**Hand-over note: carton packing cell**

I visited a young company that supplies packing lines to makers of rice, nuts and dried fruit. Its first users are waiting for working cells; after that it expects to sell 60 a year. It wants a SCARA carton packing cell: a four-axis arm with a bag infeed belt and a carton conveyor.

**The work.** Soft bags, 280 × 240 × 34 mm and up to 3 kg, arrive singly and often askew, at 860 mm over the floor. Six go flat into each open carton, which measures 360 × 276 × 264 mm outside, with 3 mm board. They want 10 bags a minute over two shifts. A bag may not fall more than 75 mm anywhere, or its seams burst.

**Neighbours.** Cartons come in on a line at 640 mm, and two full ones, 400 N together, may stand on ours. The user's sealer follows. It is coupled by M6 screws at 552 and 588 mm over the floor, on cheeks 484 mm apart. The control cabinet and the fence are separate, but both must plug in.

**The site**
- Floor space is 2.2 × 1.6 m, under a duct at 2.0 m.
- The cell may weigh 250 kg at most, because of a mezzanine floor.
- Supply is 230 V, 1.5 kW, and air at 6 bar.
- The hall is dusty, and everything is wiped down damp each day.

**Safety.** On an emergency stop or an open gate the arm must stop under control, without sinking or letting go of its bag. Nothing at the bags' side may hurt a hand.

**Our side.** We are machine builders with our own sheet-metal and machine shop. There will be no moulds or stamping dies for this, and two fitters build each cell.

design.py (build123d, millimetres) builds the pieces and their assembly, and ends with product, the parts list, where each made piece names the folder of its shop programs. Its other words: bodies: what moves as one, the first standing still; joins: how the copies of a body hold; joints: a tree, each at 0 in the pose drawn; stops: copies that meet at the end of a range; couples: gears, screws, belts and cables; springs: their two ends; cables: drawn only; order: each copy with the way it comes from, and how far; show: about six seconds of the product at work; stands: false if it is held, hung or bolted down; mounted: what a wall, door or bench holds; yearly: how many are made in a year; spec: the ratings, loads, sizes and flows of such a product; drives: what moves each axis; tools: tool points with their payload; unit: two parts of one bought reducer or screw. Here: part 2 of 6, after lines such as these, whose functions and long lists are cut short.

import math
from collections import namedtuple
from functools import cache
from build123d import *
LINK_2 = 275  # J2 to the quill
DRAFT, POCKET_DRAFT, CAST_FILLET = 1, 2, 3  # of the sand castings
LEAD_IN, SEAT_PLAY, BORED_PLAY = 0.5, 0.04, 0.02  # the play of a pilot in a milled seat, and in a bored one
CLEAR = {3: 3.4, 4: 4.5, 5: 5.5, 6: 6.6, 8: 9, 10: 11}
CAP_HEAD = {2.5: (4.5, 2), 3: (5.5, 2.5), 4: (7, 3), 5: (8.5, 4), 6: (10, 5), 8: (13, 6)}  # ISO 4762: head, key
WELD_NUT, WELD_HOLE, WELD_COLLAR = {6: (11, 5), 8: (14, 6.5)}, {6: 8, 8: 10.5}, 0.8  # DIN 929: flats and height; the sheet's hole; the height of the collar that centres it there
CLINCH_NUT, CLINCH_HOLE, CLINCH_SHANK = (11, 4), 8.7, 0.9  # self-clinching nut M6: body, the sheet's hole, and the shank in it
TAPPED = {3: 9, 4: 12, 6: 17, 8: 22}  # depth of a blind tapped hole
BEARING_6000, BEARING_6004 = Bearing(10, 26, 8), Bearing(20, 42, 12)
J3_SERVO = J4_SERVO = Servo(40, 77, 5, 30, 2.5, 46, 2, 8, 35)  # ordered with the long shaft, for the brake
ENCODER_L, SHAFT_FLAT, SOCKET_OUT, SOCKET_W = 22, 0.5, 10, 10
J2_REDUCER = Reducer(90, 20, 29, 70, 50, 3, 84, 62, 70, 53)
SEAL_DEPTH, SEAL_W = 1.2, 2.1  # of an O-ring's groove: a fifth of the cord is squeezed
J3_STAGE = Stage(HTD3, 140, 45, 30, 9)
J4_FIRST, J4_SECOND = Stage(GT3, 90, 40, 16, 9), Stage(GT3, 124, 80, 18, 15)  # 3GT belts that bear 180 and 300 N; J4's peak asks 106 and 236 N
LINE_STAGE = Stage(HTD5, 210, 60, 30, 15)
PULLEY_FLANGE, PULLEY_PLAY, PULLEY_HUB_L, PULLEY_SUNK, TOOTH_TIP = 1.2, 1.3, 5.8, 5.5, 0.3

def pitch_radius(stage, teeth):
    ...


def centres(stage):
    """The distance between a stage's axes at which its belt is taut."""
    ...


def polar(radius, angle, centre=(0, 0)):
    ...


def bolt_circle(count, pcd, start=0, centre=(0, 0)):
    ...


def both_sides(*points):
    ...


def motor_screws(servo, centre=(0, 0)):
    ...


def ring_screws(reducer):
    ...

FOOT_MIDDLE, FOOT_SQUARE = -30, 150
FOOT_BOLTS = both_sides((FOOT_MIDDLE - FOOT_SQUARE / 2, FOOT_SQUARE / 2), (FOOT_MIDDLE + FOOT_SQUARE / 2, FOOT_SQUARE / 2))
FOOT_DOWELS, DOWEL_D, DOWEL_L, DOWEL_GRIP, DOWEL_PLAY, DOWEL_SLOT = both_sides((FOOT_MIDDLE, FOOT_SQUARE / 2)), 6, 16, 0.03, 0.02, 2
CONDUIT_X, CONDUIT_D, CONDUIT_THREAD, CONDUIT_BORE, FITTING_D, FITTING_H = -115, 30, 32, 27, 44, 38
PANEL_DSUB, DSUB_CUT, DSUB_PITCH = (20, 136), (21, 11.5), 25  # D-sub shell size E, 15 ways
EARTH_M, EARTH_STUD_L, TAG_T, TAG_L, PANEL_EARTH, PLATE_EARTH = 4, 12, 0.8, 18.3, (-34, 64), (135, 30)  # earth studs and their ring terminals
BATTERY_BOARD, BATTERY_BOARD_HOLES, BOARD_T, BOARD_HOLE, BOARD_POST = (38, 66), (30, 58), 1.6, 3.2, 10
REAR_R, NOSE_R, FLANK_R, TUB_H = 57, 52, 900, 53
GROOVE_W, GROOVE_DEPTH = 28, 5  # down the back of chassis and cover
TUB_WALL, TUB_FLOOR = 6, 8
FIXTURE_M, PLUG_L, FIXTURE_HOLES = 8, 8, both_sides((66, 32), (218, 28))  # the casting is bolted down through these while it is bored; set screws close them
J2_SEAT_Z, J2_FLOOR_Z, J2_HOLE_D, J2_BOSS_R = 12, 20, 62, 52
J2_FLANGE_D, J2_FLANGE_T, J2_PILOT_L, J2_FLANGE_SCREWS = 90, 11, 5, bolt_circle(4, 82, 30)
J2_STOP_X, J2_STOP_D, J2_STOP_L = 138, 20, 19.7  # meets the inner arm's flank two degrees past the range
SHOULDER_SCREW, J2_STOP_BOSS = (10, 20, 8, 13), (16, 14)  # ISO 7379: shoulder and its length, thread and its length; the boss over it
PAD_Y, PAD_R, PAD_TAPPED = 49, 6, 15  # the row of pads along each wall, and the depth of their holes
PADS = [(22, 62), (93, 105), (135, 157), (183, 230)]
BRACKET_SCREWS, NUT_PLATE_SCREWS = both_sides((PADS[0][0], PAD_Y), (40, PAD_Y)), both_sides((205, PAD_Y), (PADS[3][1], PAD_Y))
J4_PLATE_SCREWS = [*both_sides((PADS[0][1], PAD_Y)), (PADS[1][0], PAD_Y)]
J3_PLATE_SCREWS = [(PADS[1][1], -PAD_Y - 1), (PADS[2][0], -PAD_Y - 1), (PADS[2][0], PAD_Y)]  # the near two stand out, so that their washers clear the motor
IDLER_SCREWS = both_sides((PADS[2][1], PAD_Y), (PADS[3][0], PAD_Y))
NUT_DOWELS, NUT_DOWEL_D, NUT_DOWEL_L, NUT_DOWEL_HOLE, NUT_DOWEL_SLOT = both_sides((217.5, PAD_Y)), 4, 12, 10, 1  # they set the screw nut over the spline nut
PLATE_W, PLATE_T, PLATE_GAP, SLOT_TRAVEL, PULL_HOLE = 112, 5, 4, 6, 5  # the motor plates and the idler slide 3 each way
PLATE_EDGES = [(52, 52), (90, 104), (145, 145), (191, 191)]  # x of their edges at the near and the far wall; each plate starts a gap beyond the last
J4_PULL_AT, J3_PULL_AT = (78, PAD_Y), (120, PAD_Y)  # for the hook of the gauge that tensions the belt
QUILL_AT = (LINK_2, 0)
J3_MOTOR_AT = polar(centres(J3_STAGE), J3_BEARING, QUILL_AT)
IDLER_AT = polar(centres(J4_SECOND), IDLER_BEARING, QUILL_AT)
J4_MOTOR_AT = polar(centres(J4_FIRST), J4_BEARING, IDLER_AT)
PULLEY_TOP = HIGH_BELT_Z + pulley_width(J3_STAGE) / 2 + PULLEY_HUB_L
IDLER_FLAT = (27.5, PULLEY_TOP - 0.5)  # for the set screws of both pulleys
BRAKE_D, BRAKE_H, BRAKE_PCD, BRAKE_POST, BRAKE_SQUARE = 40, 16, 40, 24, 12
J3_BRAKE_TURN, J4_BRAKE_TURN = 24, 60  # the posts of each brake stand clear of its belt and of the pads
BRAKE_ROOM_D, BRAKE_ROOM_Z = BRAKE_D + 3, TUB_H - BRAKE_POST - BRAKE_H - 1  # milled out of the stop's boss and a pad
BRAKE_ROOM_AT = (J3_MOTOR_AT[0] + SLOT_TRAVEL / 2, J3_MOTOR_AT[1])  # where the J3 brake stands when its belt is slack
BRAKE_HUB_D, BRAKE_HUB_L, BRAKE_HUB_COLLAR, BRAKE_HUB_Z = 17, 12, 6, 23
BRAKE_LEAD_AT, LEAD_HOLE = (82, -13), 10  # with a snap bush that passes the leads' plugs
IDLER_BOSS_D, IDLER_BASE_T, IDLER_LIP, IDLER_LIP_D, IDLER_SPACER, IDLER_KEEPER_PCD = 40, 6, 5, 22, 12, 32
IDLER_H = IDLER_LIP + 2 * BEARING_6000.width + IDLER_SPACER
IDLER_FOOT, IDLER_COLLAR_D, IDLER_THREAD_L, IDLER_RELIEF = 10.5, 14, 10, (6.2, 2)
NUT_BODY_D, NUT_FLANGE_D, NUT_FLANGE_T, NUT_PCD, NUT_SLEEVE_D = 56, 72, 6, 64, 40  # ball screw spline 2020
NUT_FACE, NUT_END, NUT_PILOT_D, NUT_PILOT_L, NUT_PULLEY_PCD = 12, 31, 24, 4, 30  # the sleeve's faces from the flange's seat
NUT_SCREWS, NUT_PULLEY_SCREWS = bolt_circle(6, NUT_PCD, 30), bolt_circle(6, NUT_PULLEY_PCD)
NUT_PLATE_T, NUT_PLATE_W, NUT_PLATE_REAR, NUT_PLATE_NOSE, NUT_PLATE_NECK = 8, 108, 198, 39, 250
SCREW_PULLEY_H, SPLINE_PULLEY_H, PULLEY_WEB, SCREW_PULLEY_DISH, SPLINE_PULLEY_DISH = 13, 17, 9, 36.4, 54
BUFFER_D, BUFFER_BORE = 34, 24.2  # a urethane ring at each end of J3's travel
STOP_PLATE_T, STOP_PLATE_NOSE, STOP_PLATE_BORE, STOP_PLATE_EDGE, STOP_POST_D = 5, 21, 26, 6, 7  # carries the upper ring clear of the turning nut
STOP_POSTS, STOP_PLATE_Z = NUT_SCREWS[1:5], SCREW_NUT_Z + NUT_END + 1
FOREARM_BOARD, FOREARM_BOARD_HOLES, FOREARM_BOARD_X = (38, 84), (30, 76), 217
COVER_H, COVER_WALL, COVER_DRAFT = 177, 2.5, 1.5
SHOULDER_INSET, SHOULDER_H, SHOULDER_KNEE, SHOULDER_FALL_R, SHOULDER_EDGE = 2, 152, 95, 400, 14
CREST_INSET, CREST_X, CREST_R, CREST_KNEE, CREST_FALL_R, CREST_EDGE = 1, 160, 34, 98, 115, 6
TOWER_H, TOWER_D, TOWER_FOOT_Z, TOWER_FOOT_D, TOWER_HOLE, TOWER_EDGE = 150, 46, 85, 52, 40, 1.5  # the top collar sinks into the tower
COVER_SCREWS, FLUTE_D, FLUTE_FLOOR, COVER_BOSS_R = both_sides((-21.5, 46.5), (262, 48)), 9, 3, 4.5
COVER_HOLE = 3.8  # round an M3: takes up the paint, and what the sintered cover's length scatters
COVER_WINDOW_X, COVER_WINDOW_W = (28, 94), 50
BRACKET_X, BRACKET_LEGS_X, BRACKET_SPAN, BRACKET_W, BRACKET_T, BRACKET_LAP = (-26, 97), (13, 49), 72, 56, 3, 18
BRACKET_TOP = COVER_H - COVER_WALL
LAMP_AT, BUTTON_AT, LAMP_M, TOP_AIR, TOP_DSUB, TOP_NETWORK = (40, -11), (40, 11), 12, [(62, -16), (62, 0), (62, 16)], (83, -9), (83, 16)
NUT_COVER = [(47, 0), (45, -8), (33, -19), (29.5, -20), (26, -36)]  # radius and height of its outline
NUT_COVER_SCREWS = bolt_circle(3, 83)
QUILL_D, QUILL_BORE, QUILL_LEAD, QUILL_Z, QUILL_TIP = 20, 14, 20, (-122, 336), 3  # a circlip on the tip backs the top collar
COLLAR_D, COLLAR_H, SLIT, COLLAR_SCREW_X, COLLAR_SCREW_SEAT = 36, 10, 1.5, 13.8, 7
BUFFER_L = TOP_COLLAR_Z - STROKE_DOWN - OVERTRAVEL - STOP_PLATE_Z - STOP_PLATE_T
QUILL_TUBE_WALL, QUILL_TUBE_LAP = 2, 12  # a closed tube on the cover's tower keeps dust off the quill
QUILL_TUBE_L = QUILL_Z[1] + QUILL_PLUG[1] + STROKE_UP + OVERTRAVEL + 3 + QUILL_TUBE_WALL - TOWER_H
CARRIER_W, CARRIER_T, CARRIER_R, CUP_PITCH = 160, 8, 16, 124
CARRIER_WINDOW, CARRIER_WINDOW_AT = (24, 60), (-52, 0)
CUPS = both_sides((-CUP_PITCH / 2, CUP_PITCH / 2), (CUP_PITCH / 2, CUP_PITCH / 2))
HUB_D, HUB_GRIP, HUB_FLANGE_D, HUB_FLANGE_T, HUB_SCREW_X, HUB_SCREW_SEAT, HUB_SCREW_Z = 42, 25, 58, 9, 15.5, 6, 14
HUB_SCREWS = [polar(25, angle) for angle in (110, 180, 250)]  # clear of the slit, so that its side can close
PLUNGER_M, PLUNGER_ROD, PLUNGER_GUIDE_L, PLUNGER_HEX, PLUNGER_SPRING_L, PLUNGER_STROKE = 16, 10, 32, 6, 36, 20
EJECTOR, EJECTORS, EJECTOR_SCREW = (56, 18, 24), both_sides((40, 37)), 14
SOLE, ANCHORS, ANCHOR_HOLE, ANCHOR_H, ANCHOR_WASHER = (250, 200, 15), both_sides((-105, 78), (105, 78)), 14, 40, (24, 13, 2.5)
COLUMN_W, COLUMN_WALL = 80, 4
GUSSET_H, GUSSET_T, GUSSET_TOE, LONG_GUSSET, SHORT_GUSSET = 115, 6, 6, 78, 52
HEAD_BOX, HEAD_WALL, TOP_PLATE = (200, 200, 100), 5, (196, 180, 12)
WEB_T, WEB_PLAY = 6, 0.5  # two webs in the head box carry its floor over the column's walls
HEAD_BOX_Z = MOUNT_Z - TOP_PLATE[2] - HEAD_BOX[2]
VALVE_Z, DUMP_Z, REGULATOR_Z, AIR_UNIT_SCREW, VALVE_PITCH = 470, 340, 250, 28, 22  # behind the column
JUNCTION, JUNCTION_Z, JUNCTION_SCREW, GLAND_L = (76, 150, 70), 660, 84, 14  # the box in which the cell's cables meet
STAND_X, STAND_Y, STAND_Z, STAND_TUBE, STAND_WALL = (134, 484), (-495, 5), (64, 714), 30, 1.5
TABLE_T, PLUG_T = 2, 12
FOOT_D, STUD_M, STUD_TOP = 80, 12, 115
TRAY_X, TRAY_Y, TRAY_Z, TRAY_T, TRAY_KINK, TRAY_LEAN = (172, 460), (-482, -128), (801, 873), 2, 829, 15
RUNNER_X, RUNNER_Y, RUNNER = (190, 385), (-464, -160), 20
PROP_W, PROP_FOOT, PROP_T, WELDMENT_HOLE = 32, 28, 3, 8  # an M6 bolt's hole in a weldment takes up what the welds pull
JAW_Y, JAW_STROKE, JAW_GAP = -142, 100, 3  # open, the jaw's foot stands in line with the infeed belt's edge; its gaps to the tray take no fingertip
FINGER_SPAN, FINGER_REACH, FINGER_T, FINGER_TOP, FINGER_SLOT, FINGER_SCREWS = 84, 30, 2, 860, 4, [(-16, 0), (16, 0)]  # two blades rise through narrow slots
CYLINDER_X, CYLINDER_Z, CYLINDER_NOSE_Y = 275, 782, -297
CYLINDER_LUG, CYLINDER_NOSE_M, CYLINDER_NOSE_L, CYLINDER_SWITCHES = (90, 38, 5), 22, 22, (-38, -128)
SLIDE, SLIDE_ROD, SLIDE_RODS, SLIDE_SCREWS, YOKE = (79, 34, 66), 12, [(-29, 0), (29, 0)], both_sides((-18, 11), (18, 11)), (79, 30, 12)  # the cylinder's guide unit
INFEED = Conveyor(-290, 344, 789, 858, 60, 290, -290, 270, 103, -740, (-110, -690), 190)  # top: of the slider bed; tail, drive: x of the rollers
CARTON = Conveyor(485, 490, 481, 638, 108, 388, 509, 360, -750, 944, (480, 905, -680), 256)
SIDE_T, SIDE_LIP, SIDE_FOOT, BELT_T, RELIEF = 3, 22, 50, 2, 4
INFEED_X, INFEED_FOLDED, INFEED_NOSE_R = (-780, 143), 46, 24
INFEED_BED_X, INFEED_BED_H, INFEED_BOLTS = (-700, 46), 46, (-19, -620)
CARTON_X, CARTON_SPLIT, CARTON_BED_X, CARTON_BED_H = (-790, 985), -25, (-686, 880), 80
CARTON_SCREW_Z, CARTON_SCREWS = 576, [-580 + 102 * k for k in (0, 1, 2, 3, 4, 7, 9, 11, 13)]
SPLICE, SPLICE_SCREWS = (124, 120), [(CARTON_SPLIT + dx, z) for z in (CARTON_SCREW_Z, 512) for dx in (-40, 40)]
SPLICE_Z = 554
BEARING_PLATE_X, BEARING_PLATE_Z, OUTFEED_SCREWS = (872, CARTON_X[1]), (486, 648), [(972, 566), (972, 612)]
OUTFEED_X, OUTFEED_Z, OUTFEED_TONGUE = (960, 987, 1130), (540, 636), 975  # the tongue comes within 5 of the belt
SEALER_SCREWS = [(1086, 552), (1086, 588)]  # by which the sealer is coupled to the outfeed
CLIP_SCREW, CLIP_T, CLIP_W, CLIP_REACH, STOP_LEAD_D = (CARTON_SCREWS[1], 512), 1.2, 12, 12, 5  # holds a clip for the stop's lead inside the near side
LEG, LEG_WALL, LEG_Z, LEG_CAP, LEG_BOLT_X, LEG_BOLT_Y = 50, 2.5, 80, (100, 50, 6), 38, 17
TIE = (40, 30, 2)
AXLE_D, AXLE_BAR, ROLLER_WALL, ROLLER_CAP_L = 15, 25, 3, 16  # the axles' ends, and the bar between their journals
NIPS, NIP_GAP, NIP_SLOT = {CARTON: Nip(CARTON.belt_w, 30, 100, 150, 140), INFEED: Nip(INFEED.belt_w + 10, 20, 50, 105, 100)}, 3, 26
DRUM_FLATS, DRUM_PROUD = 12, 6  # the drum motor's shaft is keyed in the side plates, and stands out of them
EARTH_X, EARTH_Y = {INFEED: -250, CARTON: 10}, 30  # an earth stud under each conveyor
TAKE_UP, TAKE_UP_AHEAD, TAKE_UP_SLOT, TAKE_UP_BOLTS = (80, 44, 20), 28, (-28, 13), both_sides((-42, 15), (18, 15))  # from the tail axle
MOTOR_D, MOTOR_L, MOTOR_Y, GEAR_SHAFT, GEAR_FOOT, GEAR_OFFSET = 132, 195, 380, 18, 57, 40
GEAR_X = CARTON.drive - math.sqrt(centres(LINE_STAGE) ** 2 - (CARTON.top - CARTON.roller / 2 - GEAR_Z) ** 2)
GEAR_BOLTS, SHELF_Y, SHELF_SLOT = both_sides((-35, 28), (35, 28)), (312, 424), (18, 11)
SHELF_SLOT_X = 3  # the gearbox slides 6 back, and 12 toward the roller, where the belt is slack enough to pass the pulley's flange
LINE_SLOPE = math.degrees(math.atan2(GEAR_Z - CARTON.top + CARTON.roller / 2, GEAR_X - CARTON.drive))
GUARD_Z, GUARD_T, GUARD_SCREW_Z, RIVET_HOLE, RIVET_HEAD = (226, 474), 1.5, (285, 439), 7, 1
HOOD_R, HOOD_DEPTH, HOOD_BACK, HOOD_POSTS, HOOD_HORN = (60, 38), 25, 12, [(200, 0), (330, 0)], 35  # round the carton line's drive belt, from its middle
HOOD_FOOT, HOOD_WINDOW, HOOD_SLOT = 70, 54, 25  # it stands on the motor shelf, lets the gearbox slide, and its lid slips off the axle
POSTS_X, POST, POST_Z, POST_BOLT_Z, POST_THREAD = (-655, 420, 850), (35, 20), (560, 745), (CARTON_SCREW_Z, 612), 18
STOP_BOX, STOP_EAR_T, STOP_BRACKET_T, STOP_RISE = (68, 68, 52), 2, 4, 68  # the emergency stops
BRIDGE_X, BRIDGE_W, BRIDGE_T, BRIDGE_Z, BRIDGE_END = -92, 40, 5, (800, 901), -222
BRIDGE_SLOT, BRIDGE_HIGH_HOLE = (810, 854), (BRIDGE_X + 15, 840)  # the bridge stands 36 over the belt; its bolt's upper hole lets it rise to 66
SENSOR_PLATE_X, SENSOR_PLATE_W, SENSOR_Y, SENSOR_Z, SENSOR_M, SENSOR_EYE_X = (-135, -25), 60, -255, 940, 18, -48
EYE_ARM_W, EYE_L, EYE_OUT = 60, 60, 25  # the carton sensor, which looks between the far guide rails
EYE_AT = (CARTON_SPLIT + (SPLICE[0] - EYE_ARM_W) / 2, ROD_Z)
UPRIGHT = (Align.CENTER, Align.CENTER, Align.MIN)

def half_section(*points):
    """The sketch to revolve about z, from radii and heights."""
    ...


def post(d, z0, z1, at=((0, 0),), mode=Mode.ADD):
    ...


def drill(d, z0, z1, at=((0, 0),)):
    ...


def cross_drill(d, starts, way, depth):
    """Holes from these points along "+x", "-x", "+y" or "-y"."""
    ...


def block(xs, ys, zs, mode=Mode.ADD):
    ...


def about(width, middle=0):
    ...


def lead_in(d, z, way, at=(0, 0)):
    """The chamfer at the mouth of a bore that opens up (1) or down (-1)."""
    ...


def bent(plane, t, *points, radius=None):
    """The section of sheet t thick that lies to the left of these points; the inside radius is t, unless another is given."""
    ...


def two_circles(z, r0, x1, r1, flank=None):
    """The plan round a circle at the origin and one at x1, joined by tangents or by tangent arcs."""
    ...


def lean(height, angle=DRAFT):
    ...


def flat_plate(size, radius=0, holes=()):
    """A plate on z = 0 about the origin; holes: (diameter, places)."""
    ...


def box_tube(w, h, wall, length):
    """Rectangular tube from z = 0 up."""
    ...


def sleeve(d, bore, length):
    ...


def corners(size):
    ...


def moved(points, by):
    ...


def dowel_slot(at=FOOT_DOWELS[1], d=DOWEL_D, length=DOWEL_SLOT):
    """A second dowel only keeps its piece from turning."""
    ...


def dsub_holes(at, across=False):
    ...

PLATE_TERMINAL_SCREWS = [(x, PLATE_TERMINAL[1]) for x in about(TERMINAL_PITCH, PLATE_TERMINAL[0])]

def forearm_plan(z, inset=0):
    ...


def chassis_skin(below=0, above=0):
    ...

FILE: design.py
def chassis_room(above=0, j2_floor=J2_FLOOR_Z):
    """The tub's room, between its pads and over the bosses of J2 and its stop."""
    with BuildSketch(Plane.XY.offset(TUB_H)) as plan:
        add(forearm_plan(0, TUB_WALL))
        with Locations((GROOVE_DEPTH - REAR_R - 5.5, 0)):
            Rectangle(20, 4 * GROOVE_W, mode=Mode.SUBTRACT)
        for first, last in PADS:
            with Locations(*both_sides(((first + last) / 2, PAD_Y + 15))):
                RectangleRounded(last - first + 2 * PAD_R, 30 + 2 * PAD_R, PAD_R, mode=Mode.SUBTRACT)
        with Locations(*COVER_SCREWS):
            Circle(COVER_BOSS_R, mode=Mode.SUBTRACT)
        offset(amount=-4.5)
        offset(amount=4.5)
    with BuildPart() as room:
        extrude(plan.sketch, amount=TUB_H - TUB_FLOOR, dir=(0, 0, -1), taper=DRAFT)
        fillet(room.edges().group_by(Axis.Z)[0], CAST_FILLET)
        if above:
            extrude(plan.sketch, amount=above, dir=(0, 0, 1), taper=DRAFT)
        Cone(J2_BOSS_R + 1, J2_BOSS_R, j2_floor, align=UPRIGHT, mode=Mode.SUBTRACT)
        with Locations((J2_STOP_X, 0)):
            Cone(J2_STOP_BOSS[0] / 2 + 1, J2_STOP_BOSS[0] / 2, J2_STOP_BOSS[1], align=UPRIGHT, mode=Mode.SUBTRACT)
    return room.part


PAD_SCREWS = BRACKET_SCREWS + J4_PLATE_SCREWS + J3_PLATE_SCREWS + IDLER_SCREWS + NUT_PLATE_SCREWS


def make_chassis():
    with BuildPart() as chassis:
        add(chassis_skin())
        add(chassis_room(j2_floor=J2_FLOOR_Z + 2), mode=Mode.SUBTRACT)
        drill(J2_FLANGE_D + 1, J2_FLOOR_Z, TUB_H)  # spot face for the motor flange
        drill(J2_REDUCER.outside + BORED_PLAY, 0, J2_SEAT_Z)
        lead_in(J2_REDUCER.outside, 0, -1)
        drill(J2_HOLE_D, J2_SEAT_Z, J2_FLOOR_Z)
        drill(J2_HOLE_D + 2 * SEAL_W, J2_FLOOR_Z - SEAL_DEPTH, J2_FLOOR_Z)  # step for the flange's O-ring
        drill(3, J2_SEAT_Z, J2_FLOOR_Z, ring_screws(J2_REDUCER))
        drill(4, J2_SEAT_Z, J2_FLOOR_Z, J2_FLANGE_SCREWS)
        drill(NUT_BODY_D + BORED_PLAY, 0, TUB_FLOOR, [QUILL_AT])
        lead_in(NUT_BODY_D, 0, -1, QUILL_AT)
        drill(4, 0, TUB_FLOOR, moved(NUT_SCREWS, QUILL_AT))
        drill(3, 0, TUB_FLOOR, moved(NUT_COVER_SCREWS, QUILL_AT))
        drill(SHOULDER_SCREW[2], 0, J2_STOP_BOSS[1], [(J2_STOP_X, 0)])
        drill(BRAKE_ROOM_D, BRAKE_ROOM_Z, TUB_H, [BRAKE_ROOM_AT])
        drill(FIXTURE_M, 0, TUB_FLOOR, FIXTURE_HOLES)
        drill(4, TUB_H - PAD_TAPPED, TUB_H, PAD_SCREWS)
        drill(3, TUB_H - TAPPED[3], TUB_H, COVER_SCREWS)
        drill(NUT_DOWEL_D - DOWEL_GRIP, TUB_H - NUT_DOWEL_HOLE, TUB_H, NUT_DOWELS)
    return chassis.part


def falling_top(height, knee, radius, reach, inset):
    """A side view that is level to the knee and then falls away on an arc."""
    drop = radius - inset - math.sqrt((radius - inset) ** 2 - (reach - knee) ** 2)
    with BuildSketch(Plane.XZ) as side:
        with BuildLine():
            Polyline((reach, height - inset - drop), (reach, 0), (-2 * REAR_R, 0), (-2 * REAR_R, height - inset), (knee, height - inset))
            RadiusArc((knee, height - inset), (reach, height - inset - drop), radius - inset)
        make_face()
    return side.sketch


def crowned(plan, side, edge):
    """A drafted body under a falling top, with its top edge rounded."""
    with BuildPart() as body:
        extrude(plan, amount=COVER_H, dir=(0, 0, 1), taper=COVER_DRAFT)
        extrude(side, amount=2 * REAR_R, both=True, mode=Mode.INTERSECT)
        foot = body.part.bounding_box().min.Z
        fillet([e for e in body.edges() if e.bounding_box().min.Z > foot + 5], edge)
    return body.part


def cover_skin(inset=0):
    """The cover's outer body, or with the wall as inset its room: shoulders, crest and quill tower, less the groove and the screw flutes."""
    foot, back = TUB_H - inset, GROOVE_DEPTH + CREST_INSET - REAR_R + inset
    shoulders = crowned(forearm_plan(foot, SHOULDER_INSET + inset), falling_top(SHOULDER_H, SHOULDER_KNEE, SHOULDER_FALL_R, LINK_2 + NOSE_R, inset), SHOULDER_EDGE - inset)
    crest = crowned(two_circles(foot, REAR_R - CREST_INSET - inset, CREST_X, CREST_R - inset), falling_top(COVER_H, CREST_KNEE, CREST_FALL_R, CREST_X + CREST_R + 2, inset), CREST_EDGE - inset)
    with BuildPart() as tower:
        with Locations((*QUILL_AT, TOWER_FOOT_Z)):
            Cone(TOWER_FOOT_D / 2 - inset, TOWER_D / 2 - inset, TOWER_H - TOWER_FOOT_Z - inset, align=UPRIGHT)
        if not inset:
            fillet(tower.edges().sort_by(Axis.Z)[-1], TOWER_EDGE)
    with BuildPart() as skin:
        add([shoulders, crest, tower.part])
        with BuildSketch(Plane((back - 10, 0, foot - 1), z_dir=(lean(1, COVER_DRAFT), 0, 1), x_dir=(1, 0, -lean(1, COVER_DRAFT)))):
            RectangleRounded(20, GROOVE_W + 2 * inset, 2 + inset)
        extrude(amount=COVER_H, mode=Mode.SUBTRACT)
        for x, y in COVER_SCREWS:
            outward = math.degrees(math.atan2(y, x if x < 0 else x - LINK_2))
            with BuildSketch(Plane.XY.offset(TUB_H + FLUTE_FLOOR if not inset else foot)):
                with Locations(polar(10, outward, (x, y))):
                    SlotCenterToCenter(20, FLUTE_D + 2 * inset, rotation=outward)
            extrude(amount=COVER_H, mode=Mode.SUBTRACT)
    return skin.part


def make_cover():
    with BuildPart() as cover:
        add(cover_skin())
        add(cover_skin(COVER_WALL), mode=Mode.SUBTRACT)
        drill(TOWER_HOLE, TOWER_H - 5, TOWER_H, [QUILL_AT])
        drill(FITTING_D + 3, BRACKET_TOP - 1, COVER_H)
        with BuildSketch(Plane.XY.offset(BRACKET_TOP - 1)):
            with Locations((sum(COVER_WINDOW_X) / 2, 0)):
                RectangleRounded(COVER_WINDOW_X[1] - COVER_WINDOW_X[0], COVER_WINDOW_W, 6)
        extrude(amount=COVER_WALL + 1, mode=Mode.SUBTRACT)
        drill(COVER_HOLE, TUB_H, TUB_H + FLUTE_FLOOR, COVER_SCREWS)
    return cover.part


def make_nut_cover():
    inside = [(r - COVER_WALL, z + (COVER_WALL if k > 2 else 0.4 * COVER_WALL * bool(k))) for k, (r, z) in enumerate(NUT_COVER)]
    with BuildPart() as cover:
        revolve(half_section(*NUT_COVER, (TOWER_HOLE / 2, NUT_COVER[-1][1]), (TOWER_HOLE / 2, inside[-1][1]), *inside[::-1]), Axis.Z)
        post(FLUTE_D, -9, 0, NUT_COVER_SCREWS)
        drill(CLEAR[3], -FLUTE_FLOOR, 0, NUT_COVER_SCREWS)
        drill(6.4, -20, -FLUTE_FLOOR, NUT_COVER_SCREWS)
    return cover.part


BRACKET_MIDDLE = sum(BRACKET_LEGS_X) / 2


def make_bracket_leg():
    """Two of them carry the socket plate over the J2 motor; x = 0 lies between its screws."""
    half, under = BRACKET_SPAN / 2, BRACKET_TOP - BRACKET_T
    with BuildPart() as leg:
        extrude(bent(Plane.YZ, BRACKET_T, (half - BRACKET_LAP, under - BRACKET_T), (half - BRACKET_T, under - BRACKET_T), (half - BRACKET_T, TUB_H), (PAD_Y + 5, TUB_H)),
                amount=BRACKET_LEGS_X[1] - BRACKET_MIDDLE, both=True)
        drill(CLEAR[4], TUB_H, TUB_H + BRACKET_T, moved(BRACKET_SCREWS[1::2], (-BRACKET_MIDDLE, 0)))
    return leg.part


def make_socket_plate():
    """Takes the conduit's pull, and carries the lamp, the brake button and the user's sockets."""
    with BuildPart() as plate:
        with BuildSketch():
            with Locations((sum(BRACKET_X) / 2, 0)):
                RectangleRounded(BRACKET_X[1] - BRACKET_X[0], BRACKET_W, 10)
            with Locations((BRACKET_MIDDLE, 0)):
                RectangleRounded(BRACKET_LEGS_X[1] - BRACKET_LEGS_X[0], BRACKET_SPAN - 4 * BRACKET_T, 2)  # laps the legs
            with Locations(TOP_DSUB):
                RectangleRounded(*DSUB_CUT[::-1], 2, mode=Mode.SUBTRACT)
        extrude(amount=BRACKET_T)
        drill(CONDUIT_THREAD + 0.4, 0, BRACKET_T)
        drill(LAMP_M + 0.4, 0, BRACKET_T, [LAMP_AT, BUTTON_AT, TOP_NETWORK, *TOP_AIR])
        drill(2.5, 0, BRACKET_T, dsub_holes(TOP_DSUB, True))
    return plate.part


def slotted_plate(screws, k, slot=PLATE_T):
    """The plan of a plate that bridges the tub and slides along it to tension its belt; k: its place in the row."""
    rear, front = [x + PLATE_GAP * bool(k) for x in PLATE_EDGES[k]], PLATE_EDGES[k + 1]
    near, far = about(PLATE_W)
    with BuildSketch() as plan:
        Polygon((rear[0], near), (front[0], near), (front[1], far), (rear[1], far), align=None)
        fillet(plan.vertices(), 3)
        with Locations(*screws):
            SlotCenterToCenter(SLOT_TRAVEL, slot, mode=Mode.SUBTRACT)
    return plan.sketch


def brake_screws(turn=0, centre=(0, 0)):
    return bolt_circle(3, BRAKE_PCD, turn, centre)


def motor_plate(plan, at, brake_turn, *small_holes):
    with BuildPart() as plate:
        extrude(plan, amount=PLATE_T)
        drill(J4_SERVO.spigot + 0.3, 0, PLATE_T, [at])
        drill(4, 0, PLATE_T, motor_screws(J4_SERVO, at))
        drill(3, 0, PLATE_T, brake_screws(brake_turn, at))
        for d, places in small_holes:
            drill(d, 0, PLATE_T, places)
    return plate.part


def make_j3_plate():
    return motor_plate(slotted_plate(J3_PLATE_SCREWS, 1), J3_MOTOR_AT, J3_BRAKE_TURN, (EARTH_M, [PLATE_EARTH]), (PULL_HOLE, [J3_PULL_AT]))


def make_j4_plate():
    return motor_plate(slotted_plate(J4_PLATE_SCREWS, 0), J4_MOTOR_AT, J4_BRAKE_TURN, (CLEAR[3], PLATE_TERMINAL_SCREWS), (LEAD_HOLE, [BRAKE_LEAD_AT]), (PULL_HOLE, [J4_PULL_AT]))


IDLER_KEEPERS = bolt_circle(2, IDLER_KEEPER_PCD, 90, IDLER_AT)


def make_idler_bracket():
    with BuildPart() as bracket:
        extrude(slotted_plate(IDLER_SCREWS, 2, CLEAR[4]), amount=IDLER_BASE_T)
        post(IDLER_BOSS_D, 1, IDLER_H, [IDLER_AT])
        drill(IDLER_LIP_D, 0, IDLER_LIP, [IDLER_AT])
        drill(BEARING_6000.outside, IDLER_LIP, IDLER_H, [IDLER_AT])
        drill(4, IDLER_H - TAPPED[4], IDLER_H, IDLER_KEEPERS)
    return bracket.part


def idler_shaft_outline(stock=0):
    """stock: left on the bearing seats for the grinder."""
    r, collar, c, seat = BEARING_6000.bore / 2, IDLER_COLLAR_D / 2, LEAD_IN, TUB_H + IDLER_LIP
    neck, top = TUB_H + IDLER_H - 0.5, TUB_H + IDLER_H + IDLER_THREAD_L
    relief, thread = IDLER_RELIEF[0] / 2, neck + IDLER_RELIEF[1]
    return [(0, IDLER_FOOT), (r - c, IDLER_FOOT), (r - 0.01, IDLER_FOOT + c), (r - 0.01, PULLEY_TOP), (collar, PULLEY_TOP), (collar, seat), (r + 0.002 + stock, seat),
            (r + 0.002 + stock, neck - c), (r - c, neck), (relief, neck), (relief, thread), (4, thread), (4, top - 1), (3, top), (0, top)]


def make_idler_shaft():
    with BuildPart() as shaft:
        revolve(half_section(*idler_shaft_outline()), Axis.Z)  # M8 at the top
        block((BEARING_6000.bore / 2 - SHAFT_FLAT, IDLER_COLLAR_D), about(IDLER_COLLAR_D), IDLER_FLAT, Mode.SUBTRACT)
    return shaft.part


def make_inner_spacer():
    return sleeve(IDLER_COLLAR_D, BEARING_6000.bore + 0.2, IDLER_SPACER)


def make_outer_spacer():
    return sleeve(BEARING_6000.outside - 0.2, IDLER_LIP_D, IDLER_SPACER)


def tip_radius(stage, teeth):
    return pitch_radius(stage, teeth) - stage.profile.land


def toothed_bar(stage):
    """The section of the standard pulley bar for a stage's big wheel: flared grooves, eased at root and tip; one points along x."""
    profile, tip, ease = stage.profile, tip_radius(stage, stage.big), TOOTH_TIP
    flank = [(profile.depth + ease / 6, profile.root / 2 - ease), (profile.depth - ease / 2, profile.root / 2), (ease / 2, profile.mouth / 2), (0, profile.mouth / 2 + ease / 2)]
    groove = [(depth, -side) for depth, side in flank[::-1]] + flank
    return [polar(tip - depth, 360 * k / stage.big + math.degrees(side / tip)) for k in range(stage.big) for depth, side in groove]


def nut_pulley_outline(stage, height, dish):
    """What is turned of the bar; the teeth are chamfered at the free end, which enters the belt."""
    tip, bore, c = tip_radius(stage, stage.big), NUT_PILOT_D / 2 + 0.01, LEAD_IN
    return [(bore, c), (bore + c, 0), (tip + c, 0), (tip + c, height - 3 * c), (tip - 2 * c, height), (dish / 2, height), (dish / 2, PULLEY_WEB), (bore, PULLEY_WEB)]


def nut_pulley(stage, height, dish):
    """Its face on z = 0 is screwed to a nut's sleeve."""
    with BuildPart() as pulley:
        with BuildSketch():
            Polygon(*toothed_bar(stage), align=None)
        extrude(amount=height)
        revolve(half_section(*nut_pulley_outline(stage, height, dish)), Axis.Z, mode=Mode.INTERSECT)
        drill(CLEAR[3], 0, PULLEY_WEB, NUT_PULLEY_SCREWS)
    return pulley.part


def make_screw_pulley():
    return nut_pulley(J3_STAGE, SCREW_PULLEY_H, SCREW_PULLEY_DISH)


def make_spline_pulley():
    return nut_pulley(J4_SECOND, SPLINE_PULLEY_H, SPLINE_PULLEY_DISH)


def make_brake_hub():
    square = BRAKE_HUB_L - BRAKE_HUB_COLLAR
    with BuildPart() as hub:
        post(BRAKE_HUB_D, square, BRAKE_HUB_L)
        block(about(BRAKE_SQUARE - 0.1), about(BRAKE_SQUARE - 0.1), (0, square))
        drill(J3_SERVO.shaft + 0.02, 0, BRAKE_HUB_L)
        cross_drill(4, [(0, 0, square + BRAKE_HUB_COLLAR / 2)], "+x", BRAKE_HUB_D)
    return hub.part


FOREARM_BOARD_POSTS = moved(corners(FOREARM_BOARD_HOLES), (FOREARM_BOARD_X, 0))


def make_nut_plate():
    rear, front = NUT_PLATE_REAR, NUT_PLATE_SCREWS[-1][0] + PAD_R
    half = [(rear, NUT_PLATE_W / 2), (front, NUT_PLATE_W / 2), (NUT_PLATE_NECK, NUT_PLATE_NOSE), (LINK_2, NUT_PLATE_NOSE)]
    with BuildPart() as plate:
        with BuildSketch() as plan:
            Polygon(*[(x, -y) for x, y in half], *half[::-1], align=None)
            fillet(plan.vertices().filter_by(lambda v: abs(v.X - NUT_PLATE_NECK) < 1), 12)
            fillet(plan.vertices().filter_by(lambda v: v.X < front + 1), 3)
            with Locations(QUILL_AT):
                Circle(NUT_PLATE_NOSE)
        extrude(amount=NUT_PLATE_T)
        drill(NUT_BODY_D + BORED_PLAY, 0, NUT_PLATE_T, [QUILL_AT])
        lead_in(NUT_BODY_D, NUT_PLATE_T, 1, QUILL_AT)
        drill(4, 0, NUT_PLATE_T, moved(NUT_SCREWS, QUILL_AT))
        drill(CLEAR[4], 0, NUT_PLATE_T, NUT_PLATE_SCREWS)
        drill(3, 0, NUT_PLATE_T, FOREARM_BOARD_POSTS)
        drill(NUT_DOWEL_D + DOWEL_PLAY, 0, NUT_PLATE_T, NUT_DOWELS[:1])
        extrude(dowel_slot(NUT_DOWELS[1], NUT_DOWEL_D, NUT_DOWEL_SLOT), amount=NUT_PLATE_T, mode=Mode.SUBTRACT)
    return plate.part


def make_stop_plate():
    """Stands on four of the screw nut's flange screws, about the quill."""
    rear, half = STOP_POSTS[1][0] - STOP_PLATE_EDGE, NUT_PCD / 2 + STOP_PLATE_EDGE
    with BuildPart() as plate:
        with BuildSketch():
            with Locations(((rear + STOP_PLATE_EDGE) / 2, 0)):
                RectangleRounded(STOP_PLATE_EDGE - rear, 2 * half, STOP_PLATE_EDGE)
            Circle(STOP_PLATE_NOSE)
        extrude(amount=STOP_PLATE_T)
        drill(STOP_PLATE_BORE, 0, STOP_PLATE_T)
        drill(CLEAR[4], 0, STOP_PLATE_T, STOP_POSTS)
    return plate.part


def make_stop_ring():
    return sleeve(BUFFER_D, BUFFER_BORE, BUFFER_L)


def make_quill_tube():
    """Bonded round the cover's tower, whose top is z = 0; it passes the top collar, so both lift off as one."""
    bore, seat, wall, top = TOWER_HOLE / 2, TOWER_D / 2 + 0.1, QUILL_TUBE_WALL, QUILL_TUBE_L
    foot = seat + QUILL_TUBE_LAP * (TOWER_FOOT_D - TOWER_D) / 2 / (TOWER_H - TOWER_FOOT_Z)
    with BuildPart() as tube:
        revolve(half_section((bore, 0), (seat, 0), (foot, -QUILL_TUBE_LAP), (foot + wall, -QUILL_TUBE_LAP), (seat + wall, wall), (bore + wall, 3 * wall),
                             (bore + wall, top), (0, top), (0, top - wall), (bore, top - wall)), Axis.Z)
    return tube.part


def make_forearm_board():
    return flat_plate((*FOREARM_BOARD, BOARD_T), 0, [(BOARD_HOLE, corners(FOREARM_BOARD_HOLES))])


# ================================================================ quill and head
def slit_clamp(screw, x, seat, z, height):
    """Slits the ring along +x and puts a screw across the slit, with its head toward -y."""
    block((0, HUB_FLANGE_D), about(SLIT), height, Mode.SUBTRACT)
    cross_drill(screw, [(x, 0, z)], "+y", HUB_D)
    cross_drill(CLEAR[screw], [(x, 0, z)], "-y", seat)
    cross_drill(CAP_HEAD[screw][0] + 0.5, [(x, -seat, z)], "-y", HUB_D)


def collar_outline():
    r, bore, c = COLLAR_D / 2, QUILL_D / 2 + 0.01, LEAD_IN
    return [(bore, c), (bore + c, 0), (r - c, 0), (r, c), (r, COLLAR_H - c), (r - c, COLLAR_H), (bore + c, COLLAR_H), (bore, COLLAR_H - c)]


def make_collar():
    with BuildPart() as collar:
        revolve(half_section(*collar_outline()), Axis.Z)
        slit_clamp(3, COLLAR_SCREW_X, COLLAR_SCREW_SEAT, COLLAR_H / 2, (0, COLLAR_H))
    return collar.part


def hub_outline():
    """From the shoulder that the quill's end stands on."""
    r, bore, c, low = HUB_D / 2 - 0.02, QUILL_D / 2 + 0.01, LEAD_IN, -CARRIER_T - HUB_FLANGE_T
    return [(QUILL_BORE / 2, low), (HUB_FLANGE_D / 2 - c, low), (HUB_FLANGE_D / 2, low + c), (HUB_FLANGE_D / 2, -CARRIER_T), (r, -CARRIER_T), (r, HUB_GRIP - c), (r - c, HUB_GRIP),
            (bore + c, HUB_GRIP), (bore, HUB_GRIP - c), (bore, 0), (QUILL_BORE / 2, 0)]


def make_hub():
    with BuildPart() as hub:
        revolve(half_section(*hub_outline()), Axis.Z)
        slit_clamp(5, HUB_SCREW_X, HUB_SCREW_SEAT, HUB_SCREW_Z, (-CARRIER_T - HUB_FLANGE_T, HUB_GRIP))
        drill(CLEAR[4], -CARRIER_T - HUB_FLANGE_T, -CARRIER_T, HUB_SCREWS)
    return hub.part


EJECTOR_SCREWS = [(x + dx, y) for x, y in EJECTORS for dx in about(2 * EJECTOR_SCREW)]
CARRIER_TAPPED = [(-x, y) for x, y in HUB_SCREWS] + EJECTOR_SCREWS  # the hub's slit points away from the ejectors


def make_carrier():
    with BuildPart() as carrier:
        with BuildSketch():
            RectangleRounded(CARRIER_W, CARRIER_W, CARRIER_R)
            with Locations(CARRIER_WINDOW_AT):
                RectangleRounded(*CARRIER_WINDOW, 8, mode=Mode.SUBTRACT)
        extrude(amount=CARRIER_T)
        drill(HUB_D, 0, CARRIER_T)
        lead_in(HUB_D, 0, -1)
        drill(PLUNGER_M + 0.5, 0, CARRIER_T, CUPS)
        drill(4, 0, CARRIER_T, CARRIER_TAPPED)
    return carrier.part


# ================================================================ pedestal
COLUMN_L = HEAD_BOX_Z - SOLE[2]

COLUMN_SCREWS = [(x, z) for z in (VALVE_Z, DUMP_Z, REGULATOR_Z) for x in about(2 * AIR_UNIT_SCREW)] + [(0, z) for z in about(2 * JUNCTION_SCREW, JUNCTION_Z)]
TOP_PLATE_BOLTS, TOP_PLATE_DOWELS = moved(FOOT_BOLTS, (-FOOT_MIDDLE, 0)), moved(FOOT_DOWELS, (-FOOT_MIDDLE, 0))


def make_sole_plate():
    return flat_plate(SOLE, 5, [(ANCHOR_HOLE, [*ANCHORS, (0, 0)])])  # the middle hole vents the column


def make_column():
    with BuildPart() as column:
        add(box_tube(COLUMN_W, COLUMN_W, COLUMN_WALL, COLUMN_L))
        cross_drill(4, [(x, COLUMN_W / 2, z - SOLE[2]) for x, z in COLUMN_SCREWS], "-y", COLUMN_WALL)
    return column.part


def gusset(reach):
    with BuildPart() as plate:
        with BuildSketch():
            Polygon((GUSSET_TOE, 0), (reach, 0), (reach, GUSSET_TOE), (GUSSET_TOE, GUSSET_H), (0, GUSSET_H), (0, GUSSET_TOE), align=None)
        extrude(amount=GUSSET_T)
    return plate.part


def make_long_gusset():
    return gusset(LONG_GUSSET)


def make_short_gusset():
    return gusset(SHORT_GUSSET)


def make_head_box():
    return box_tube(HEAD_BOX[2], HEAD_BOX[1], HEAD_WALL, HEAD_BOX[0])


def make_head_web():
    return flat_plate((HEAD_BOX[2] - 2 * HEAD_WALL - WEB_PLAY, HEAD_BOX[1] - 2 * HEAD_WALL - WEB_PLAY, WEB_T), 2 * HEAD_WALL)


def make_top_plate():
    return flat_plate(TOP_PLATE, 5, [(8, TOP_PLATE_BOLTS), (DOWEL_D - DOWEL_GRIP, TOP_PLATE_DOWELS)])


# ================================================================ pick table
STAND_W, STAND_L, STAND_H = (high - low for low, high in (STAND_X, STAND_Y, STAND_Z))
STAND_MIDDLE = (sum(STAND_X) / 2, sum(STAND_Y) / 2)
STAND_LEGS = moved(corners((STAND_W - STAND_TUBE, STAND_L - STAND_TUBE)), STAND_MIDDLE)
STAND_RAIL_Z = (STAND_Z[0] + STAND_TUBE / 2, STAND_Z[1] - STAND_TUBE / 2)
TABLE_Z, RUNNER_Z, FLOOR_Z = STAND_Z[1] + TABLE_T, TRAY_Z[0] - RUNNER / 2, TRAY_Z[0] + TRAY_T
TRAY_FOLDED = TRAY_X[1] - 4 * TRAY_T


def make_stand_leg():
    return box_tube(STAND_TUBE, STAND_TUBE, STAND_WALL, STAND_H)


def make_long_rail():
    return box_tube(STAND_TUBE, STAND_TUBE, STAND_WALL, STAND_L - 2 * STAND_TUBE)


def make_short_rail():
    return box_tube(STAND_TUBE, STAND_TUBE, STAND_WALL, STAND_W - 2 * STAND_TUBE)


def make_stand_plug():
    return flat_plate((STAND_TUBE, STAND_TUBE, PLUG_T), 2 * STAND_WALL, [(STUD_M, [(0, 0)])])


def make_table_top():
    return flat_plate((STAND_W, STAND_L, TABLE_T), 2 * STAND_WALL)


def make_tray_prop():
    height = TRAY_Z[0] - TABLE_Z - 2
    with BuildPart() as prop:
        extrude(bent(Plane.YZ, PROP_T, (-PROP_FOOT, 0), (0, 0), (0, height)), amount=PROP_W / 2, both=True)
        cross_drill(WELDMENT_HOLE, [(0, 0, RUNNER_Z - TABLE_Z)], "-y", PROP_T)
    return prop.part


def make_runner():
    length = RUNNER_Y[1] - RUNNER_Y[0]
    with BuildPart() as runner:
        block(about(RUNNER), about(RUNNER), (0, length))
        drill(6, 0, TAPPED[8])
        drill(6, length - TAPPED[8], length)
    return runner.part


def make_tray():
    """Floor, kinked near wall and end wall; z = 0 is the floor's top, x and y are the cell's."""
    wall, end, height = TRAY_Y[0] + TRAY_T, TRAY_X[1] - TRAY_T, TRAY_Z[1] - FLOOR_Z
    with BuildPart() as tray:
        extrude(bent(Plane.YZ.offset(TRAY_X[0]), TRAY_T, (TRAY_Y[1], 0), (wall + TRAY_LEAN, 0), (wall, TRAY_KINK - FLOOR_Z), (wall, height)), amount=TRAY_FOLDED - TRAY_X[0], dir=(1, 0, 0))
        extrude(bent(Plane.XZ.offset(-TRAY_Y[1]), TRAY_T, (end, height), (end, 0), (TRAY_FOLDED - 10, 0)), amount=TRAY_Y[1] - wall - TRAY_LEAN - 4, dir=(0, -1, 0))
        fillet(tray.edges().filter_by(Axis.Y).group_by(Axis.X)[0].sort_by(Axis.Z)[-1], 8)
        for x in about(FINGER_SPAN + FINGER_T, CYLINDER_X):  # for the jaw's blades, which don't touch; the jaw's foot covers their ends
            block(about(FINGER_SLOT, x), (JAW_Y - JAW_STROKE, TRAY_Y[1]), (-TRAY_T, 0), Mode.SUBTRACT)
    return tray.part


def make_jaw():
    """The tray's far wall, which squares the bags against the near one; y = 0 is its face."""
    with BuildPart() as jaw:
        extrude(bent(Plane.YZ.offset(TRAY_X[0] + 6), SIDE_T, (0, TRAY_Z[1] - FLOOR_Z), (0, TRAY_KINK - FLOOR_Z), (2 - TRAY_LEAN, JAW_GAP + SIDE_T / 2)), amount=TRAY_X[1] - TRAY_T - JAW_GAP - TRAY_X[0] - 6, dir=(1, 0, 0))
    return jaw.part


def make_jaw_finger():
    """Folded round the guide's yoke, whose face lies on y = 0; its two blades are welded to the jaw's back."""
    (left, right), (low, high) = about(FINGER_SPAN), about(YOKE[1])
    with BuildPart() as finger:
        extrude(bent(Plane.XY.offset(low), FINGER_T, (left, -FINGER_REACH), (left, 0), (right, 0), (right, -FINGER_REACH)), amount=YOKE[1], dir=(0, 0, 1))
        for x in about(FINGER_SPAN + FINGER_T):
            block(about(FINGER_T, x), (-FINGER_REACH, -3 * FINGER_T), (high, FINGER_TOP - CYLINDER_Z))
        fillet(finger.edges().filter_by(Axis.X).group_by(Axis.Z)[-1].group_by(Axis.Y)[-1], 15)
        cross_drill(CLEAR[6], [(x, 0, z) for x, z in FINGER_SCREWS], "+y", FINGER_T)
    return finger.part


def make_cylinder_lug():
    return flat_plate(CYLINDER_LUG, 0, [(CYLINDER_NOSE_M + 0.5, [(0, 0)]), (SLIDE_ROD + 1, SLIDE_RODS), (CLEAR[5], SLIDE_SCREWS)])


# ================================================================ conveyors
def axle_z(line):
    return line.top - line.roller / 2


def edges_y(line, inset=0):
    return about(line.width - 2 * inset, line.y)


def legs_of(line):
    return [(x, y) for x in line.legs for y in edges_y(line, LEG / 2)]


def leg_bolts(line):
    return [(x + dx, y) for x in line.legs for y in edges_y(line, LEG_BOLT_Y) for dx in about(2 * LEG_BOLT_X)]


def ahead(line):
    """The way in which the tail roller is drawn to tension the belt."""
    return 1 if line.tail > line.drive else -1


def take_up_bolts(line):
    return [(line.tail + ahead(line) * dx, axle_z(line) + dz) for dx, dz in TAKE_UP_BOLTS]


def nip_slots(line):
    """From a guard's roller."""
    return both_sides(((NIPS[line].wall + NIPS[line].end) / 2, NIPS[line].stud_y))


def nip_studs(line):
    left, right = sorted((line.tail, line.drive))
    return [(x + inward * dx, line.roller_y + dy) for x, inward in ((left, 1), (right, -1)) for dx, dy in nip_slots(line)]


INFEED_BED_BOLTS = [(x, axle_z(INFEED)) for x in (*INFEED_BOLTS, BRIDGE_X)]
INFEED_BED_HOLES = [*INFEED_BED_BOLTS, BRIDGE_HIGH_HOLE]
POST_BOLTS = [(x, z) for x in POSTS_X for z in POST_BOLT_Z]
CARTON_BED_SCREWS = [(x, CARTON_SCREW_Z) for x in CARTON_SCREWS]
CARTON_BED_HOLES = CARTON_BED_SCREWS + POST_BOLTS + SPLICE_SCREWS[:2]
STOP_SCREWS = CARTON_BED_SCREWS[:2]
STOP_PITCH = STOP_SCREWS[1][0] - STOP_SCREWS[0][0]
STOP_EARS = [(x, 0) for x in about(STOP_PITCH)]


def side_plate(line, xs, holes, nose=None, far=False, earthed=False):
    """A channel with its back on y = 0, at the cell's x and z; holes: (diameter, places)."""
    top = line.top + SIDE_T
    with BuildPart() as plate:
        extrude(bent(Plane.YZ.offset(xs[0]), SIDE_T, (SIDE_LIP, top), (0, top), (0, line.low), (SIDE_FOOT, line.low)), amount=xs[1] - xs[0], dir=(1, 0, 0))
        if nose:
            block((xs[1], xs[1] + RELIEF), (0, SIDE_T), (line.low + 2 * SIDE_T + 2, top - 2 * SIDE_T - 2))
            block((xs[1] + RELIEF, nose), (0, SIDE_T), (line.low, top))
            fillet(plate.edges().filter_by(Axis.Y).group_by(Axis.X)[-1], INFEED_NOSE_R)
        end = nose or xs[1]
        if xs[0] < line.tail < end:
            with BuildSketch(Plane.XZ):
                with Locations((line.tail + ahead(line) * sum(TAKE_UP_SLOT) / 2, axle_z(line))):
                    SlotCenterToCenter(TAKE_UP_SLOT[1] - TAKE_UP_SLOT[0], AXLE_D + 0.5)
            extrude(amount=-SIDE_T, mode=Mode.SUBTRACT)
        if line is INFEED:
            with BuildSketch(Plane.XZ):
                with Locations((line.drive, axle_z(line))):
                    Circle(AXLE_D / 2 + 0.15)
                    Rectangle(2 * AXLE_D, DRUM_FLATS + 0.3, mode=Mode.INTERSECT)  # takes the drum motor's torque
            extrude(amount=-SIDE_T, mode=Mode.SUBTRACT)
        for d, places in [*holes, (CLEAR[6], take_up_bolts(line))]:
            if here := [(x, 0, z) for x, z in places if xs[0] < x < end]:
                cross_drill(d, here, "+y", SIDE_T)
        drill(WELD_HOLE[6], line.low, line.low + SIDE_T, [(x, LEG_BOLT_Y) for x, y in leg_bolts(line) if xs[0] < x < xs[1] and y < line.y])
        if earthed:
            drill(EARTH_M, line.low, line.low + SIDE_T, [(EARTH_X[line], EARTH_Y)])
        if far:
            mirror(about=Plane.XZ, mode=Mode.REPLACE)
    return plate.part


def make_infeed_side(far=False):
    return side_plate(INFEED, (INFEED_X[0], INFEED_FOLDED), [(CLEAR[8], INFEED_BED_HOLES)], INFEED_X[1], far, earthed=far)


CARTON_SIDE_HOLES = [(CLEAR[6], CARTON_BED_HOLES + OUTFEED_SCREWS), (CLINCH_HOLE, SPLICE_SCREWS[2:]), (CLEAR[8], [(CARTON.drive, axle_z(CARTON))])]


def make_tail_side(far=False):
    return side_plate(CARTON, (CARTON_X[0], CARTON_SPLIT - 0.5), CARTON_SIDE_HOLES + ([] if far else [(CLEAR[6], [CLIP_SCREW])]), far=far)


def make_head_side(far=False):
    return side_plate(CARTON, (CARTON_SPLIT + 0.5, CARTON_X[1]), CARTON_SIDE_HOLES, far=far, earthed=not far)


def trough(line, xs, zs):
    """The section of a pan that lies upside down between the side plates, about y = 0."""
    half = line.width / 2 - SIDE_T
    return bent(Plane.YZ.offset(xs[0]), SIDE_T, (half, zs[0]), (half, zs[1]), (-half, zs[1]), (-half, zs[0]))


def slider_bed(line, xs, depth, d, holes):
    with BuildPart() as bed:
        extrude(trough(line, xs, (line.top - depth, line.top)), amount=xs[1] - xs[0], dir=(1, 0, 0))
        cross_drill(d, [(x, -line.width / 2, z) for x, z in holes], "+y", line.width)
        drill(6, line.top - SIDE_T, line.top, from_middle(nip_studs(line), (0, line.y)))
    return bed.part


def make_infeed_bed():
    return slider_bed(INFEED, INFEED_BED_X, INFEED_BED_H, WELD_HOLE[8], INFEED_BED_HOLES)


def make_carton_bed():
    return slider_bed(CARTON, CARTON_BED_X, CARTON_BED_H, CLINCH_HOLE, CARTON_BED_HOLES)


def nip_guard(line):
    """Boxes in the wedge where the belt runs on to a roller, whose axis is y; it follows the take-up in its slots."""
    (width, tip, wall, end, _), (near, far), half = NIPS[line], about(NIPS[line].width), line.roller / 2 - NIP_GAP
    with BuildPart() as guard:
        extrude(bent(Plane.XY.offset(-half), GUARD_T, (tip, near), (wall, near), (wall, far), (tip, far)), amount=2 * half - 2 * GUARD_T, dir=(0, 0, 1))
        for y in about(width - GUARD_T):
            block((tip, wall - 6 * GUARD_T), about(GUARD_T, y), (0, half))
        extrude(bent(Plane.XZ, GUARD_T, (wall, 0), (wall, half - GUARD_T), (end, half - GUARD_T)), amount=far - 6 * GUARD_T, both=True)
        cross_drill(line.roller + 2 * NIP_GAP, [(0, near, 0)], "+y", width)
        with BuildSketch(Plane.XY.offset(half)):
            with Locations(*nip_slots(line)):
                SlotCenterToCenter(NIP_SLOT, CLEAR[6])
        extrude(amount=-GUARD_T, mode=Mode.SUBTRACT)
    return guard.part


def make_nip_guard():
    return nip_guard(CARTON)


def make_infeed_nip_guard():
    return nip_guard(INFEED)


def make_stop_bracket():
    """Its face is z = 0, about the stop box; y is down. It is screwed on by the lower holes, or welded to a leg."""
    with BuildPart() as bracket:
        with BuildSketch():
            with Locations((0, STOP_RISE / 2 - 10)):
                RectangleRounded(STOP_PITCH + 24, STOP_RISE + STOP_BOX[1] / 2 + 10, 8)
        extrude(amount=-STOP_BRACKET_T)
        drill(6, -STOP_BRACKET_T, 0, STOP_EARS)
        drill(CLEAR[6], -STOP_BRACKET_T, 0, moved(STOP_EARS, (0, STOP_RISE)))
    return bracket.part


def make_outfeed_slide():
    """Hands the full carton on to the sealer, which is another machine."""
    half = CARTON.width / 2 - SIDE_T
    with BuildPart() as slide:
        extrude(trough(CARTON, OUTFEED_X[1:], OUTFEED_Z), amount=OUTFEED_X[2] - OUTFEED_X[1], dir=(1, 0, 0))
        for side in (-1, 1):
            block(OUTFEED_X[:2], (side * half, side * (half - SIDE_T)), (OUTFEED_Z[0], OUTFEED_Z[1] - 4 * SIDE_T))
        block((OUTFEED_TONGUE, OUTFEED_X[1]), about(CARTON.belt_w, CARTON.roller_y - CARTON.y), (OUTFEED_Z[1] - SIDE_T, OUTFEED_Z[1]))
        cross_drill(CLINCH_HOLE, [(x, -half, z) for x, z in OUTFEED_SCREWS + SEALER_SCREWS], "+y", CARTON.width)
    return slide.part


BEARING_PLATE_AT = (sum(BEARING_PLATE_X) / 2, sum(BEARING_PLATE_Z) / 2)
GUARD_AT = (sum(CARTON.legs[:2]) / 2, sum(GUARD_Z) / 2)
GUARD_SCREWS = [(x, z) for x in CARTON.legs[:2] for z in GUARD_SCREW_Z]
SHELF_X = GUARD_AT[0]


def from_middle(points, middle):
    return moved(points, (-middle[0], -middle[1]))


def make_splice_plate():
    return flat_plate((*SPLICE, SIDE_T), 8, [(CLEAR[6], from_middle(SPLICE_SCREWS, (CARTON_SPLIT, SPLICE_Z)))])


def make_sensor_splice():
    """The far splice plate, with an arm for the carton sensor."""
    (x, z), = from_middle([EYE_AT], (CARTON_SPLIT, SPLICE_Z))
    with BuildPart() as plate:
        with BuildSketch() as outline:
            Rectangle(*SPLICE)
            with Locations((x, 0)):
                Rectangle(EYE_ARM_W, z + SENSOR_M + 2, align=(Align.CENTER, Align.MIN))
            fillet([v for v in outline.vertices() if abs(v.Y) > SPLICE[1] / 2 + 1 or v.Y < 1 - SPLICE[1] / 2 or v.X < x], 8)
        extrude(amount=SIDE_T)
        drill(CLEAR[6], 0, SIDE_T, from_middle(SPLICE_SCREWS, (CARTON_SPLIT, SPLICE_Z)))
        drill(SENSOR_M + 0.5, 0, SIDE_T, [(x, z)])
    return plate.part


def make_bearing_plate():
    size = (BEARING_PLATE_X[1] - BEARING_PLATE_X[0], BEARING_PLATE_Z[1] - BEARING_PLATE_Z[0], SIDE_T)
    return flat_plate(size, 3, [(CLEAR[6], from_middle(OUTFEED_SCREWS, BEARING_PLATE_AT)), (CLEAR[8], from_middle([(CARTON.drive, axle_z(CARTON))], BEARING_PLATE_AT))])


def make_drive_guard():
    return flat_plate((CARTON.legs[1] - CARTON.legs[0] + LEG, GUARD_Z[1] - GUARD_Z[0], GUARD_T), 3, [(CLEAR[5], from_middle(GUARD_SCREWS, GUARD_AT))])


def hood_plan(inset=0):
    """About the head roller, with the gearbox along +x."""
    return two_circles(0, HOOD_R[0] - inset, centres(LINE_STAGE), HOOD_R[1] - inset)


def make_hood_front():
    """The lid: two screws out, it slides off along the belt."""
    with BuildPart() as plate:
        extrude(hood_plan(), amount=GUARD_T, dir=(0, 0, 1))
        with BuildSketch():
            SlotCenterPoint((-HOOD_R[0], 0), (0, 0), HOOD_SLOT)
        extrude(amount=GUARD_T, mode=Mode.SUBTRACT)
        drill(CLEAR[5], 0, GUARD_T, HOOD_POSTS)
    return plate.part


def make_hood_rim():
    with BuildPart() as rim:
        extrude(hood_plan(), amount=HOOD_DEPTH, dir=(0, 0, 1))
        extrude(hood_plan(GUARD_T), amount=HOOD_DEPTH, dir=(0, 0, 1), mode=Mode.SUBTRACT)
    return rim.part


def make_hood_back():
    with BuildPart() as plate:
        with BuildSketch():
            add(hood_plan())
            with Locations(Pos(centres(LINE_STAGE), 0) * Rot(0, 0, LINE_SLOPE)):  # level with the shelf
                Rectangle(HOOD_FOOT, GEAR_FOOT, align=(Align.CENTER, Align.MIN))
                with Locations((SHELF_SLOT_X, 0)):
                    SlotCenterToCenter(SHELF_SLOT[0], HOOD_WINDOW, mode=Mode.SUBTRACT)
        extrude(amount=SIDE_T, dir=(0, 0, 1))
        split(bisect_by=Plane.YZ.offset(HOOD_HORN))
        drill(2 * (HOOD_R[0] - GUARD_T), 0, SIDE_T)  # clears the roller
        drill(CLEAR[5], 0, SIDE_T, HOOD_POSTS)
    return plate.part


def make_motor_shelf():
    with BuildPart() as shelf:
        with BuildSketch():
            with Locations((0, sum(SHELF_Y) / 2 - MOTOR_Y)):
                RectangleRounded(CARTON.legs[1] - CARTON.legs[0] + TIE[0] / 2, SHELF_Y[1] - SHELF_Y[0], 3)
            with Locations(*moved(GEAR_BOLTS, (GEAR_X + SHELF_SLOT_X - SHELF_X, 0))):
                SlotCenterToCenter(*SHELF_SLOT, mode=Mode.SUBTRACT)  # to tension the belt
        extrude(amount=LEG_CAP[2])
    return shelf.part


def leg_length(line):
    return line.low - LEG_CAP[2] - LEG_Z - PLUG_T


def make_infeed_leg():
    return box_tube(LEG, LEG, LEG_WALL, leg_length(INFEED))


def make_carton_leg():
    return box_tube(LEG, LEG, LEG_WALL, leg_length(CARTON))


def make_guard_leg():
    with BuildPart() as leg:
        add(make_carton_leg())
        cross_drill(RIVET_HOLE, [(0, -LEG / 2, z - LEG_Z - PLUG_T) for z in GUARD_SCREW_Z], "+y", LEG_WALL)
    return leg.part


def make_infeed_tie():
    return box_tube(*TIE, INFEED.width - 2 * LEG)


def make_carton_tie():
    return box_tube(*TIE, CARTON.width - 2 * LEG)


def make_leg_plug():
    return flat_plate((LEG, LEG, PLUG_T), 2 * LEG_WALL, [(STUD_M, [(0, 0)])])


def make_leg_cap():
    return flat_plate(LEG_CAP, 3, [(WELDMENT_HOLE, [(x, LEG_BOLT_Y - LEG / 2) for x in about(2 * LEG_BOLT_X)])])
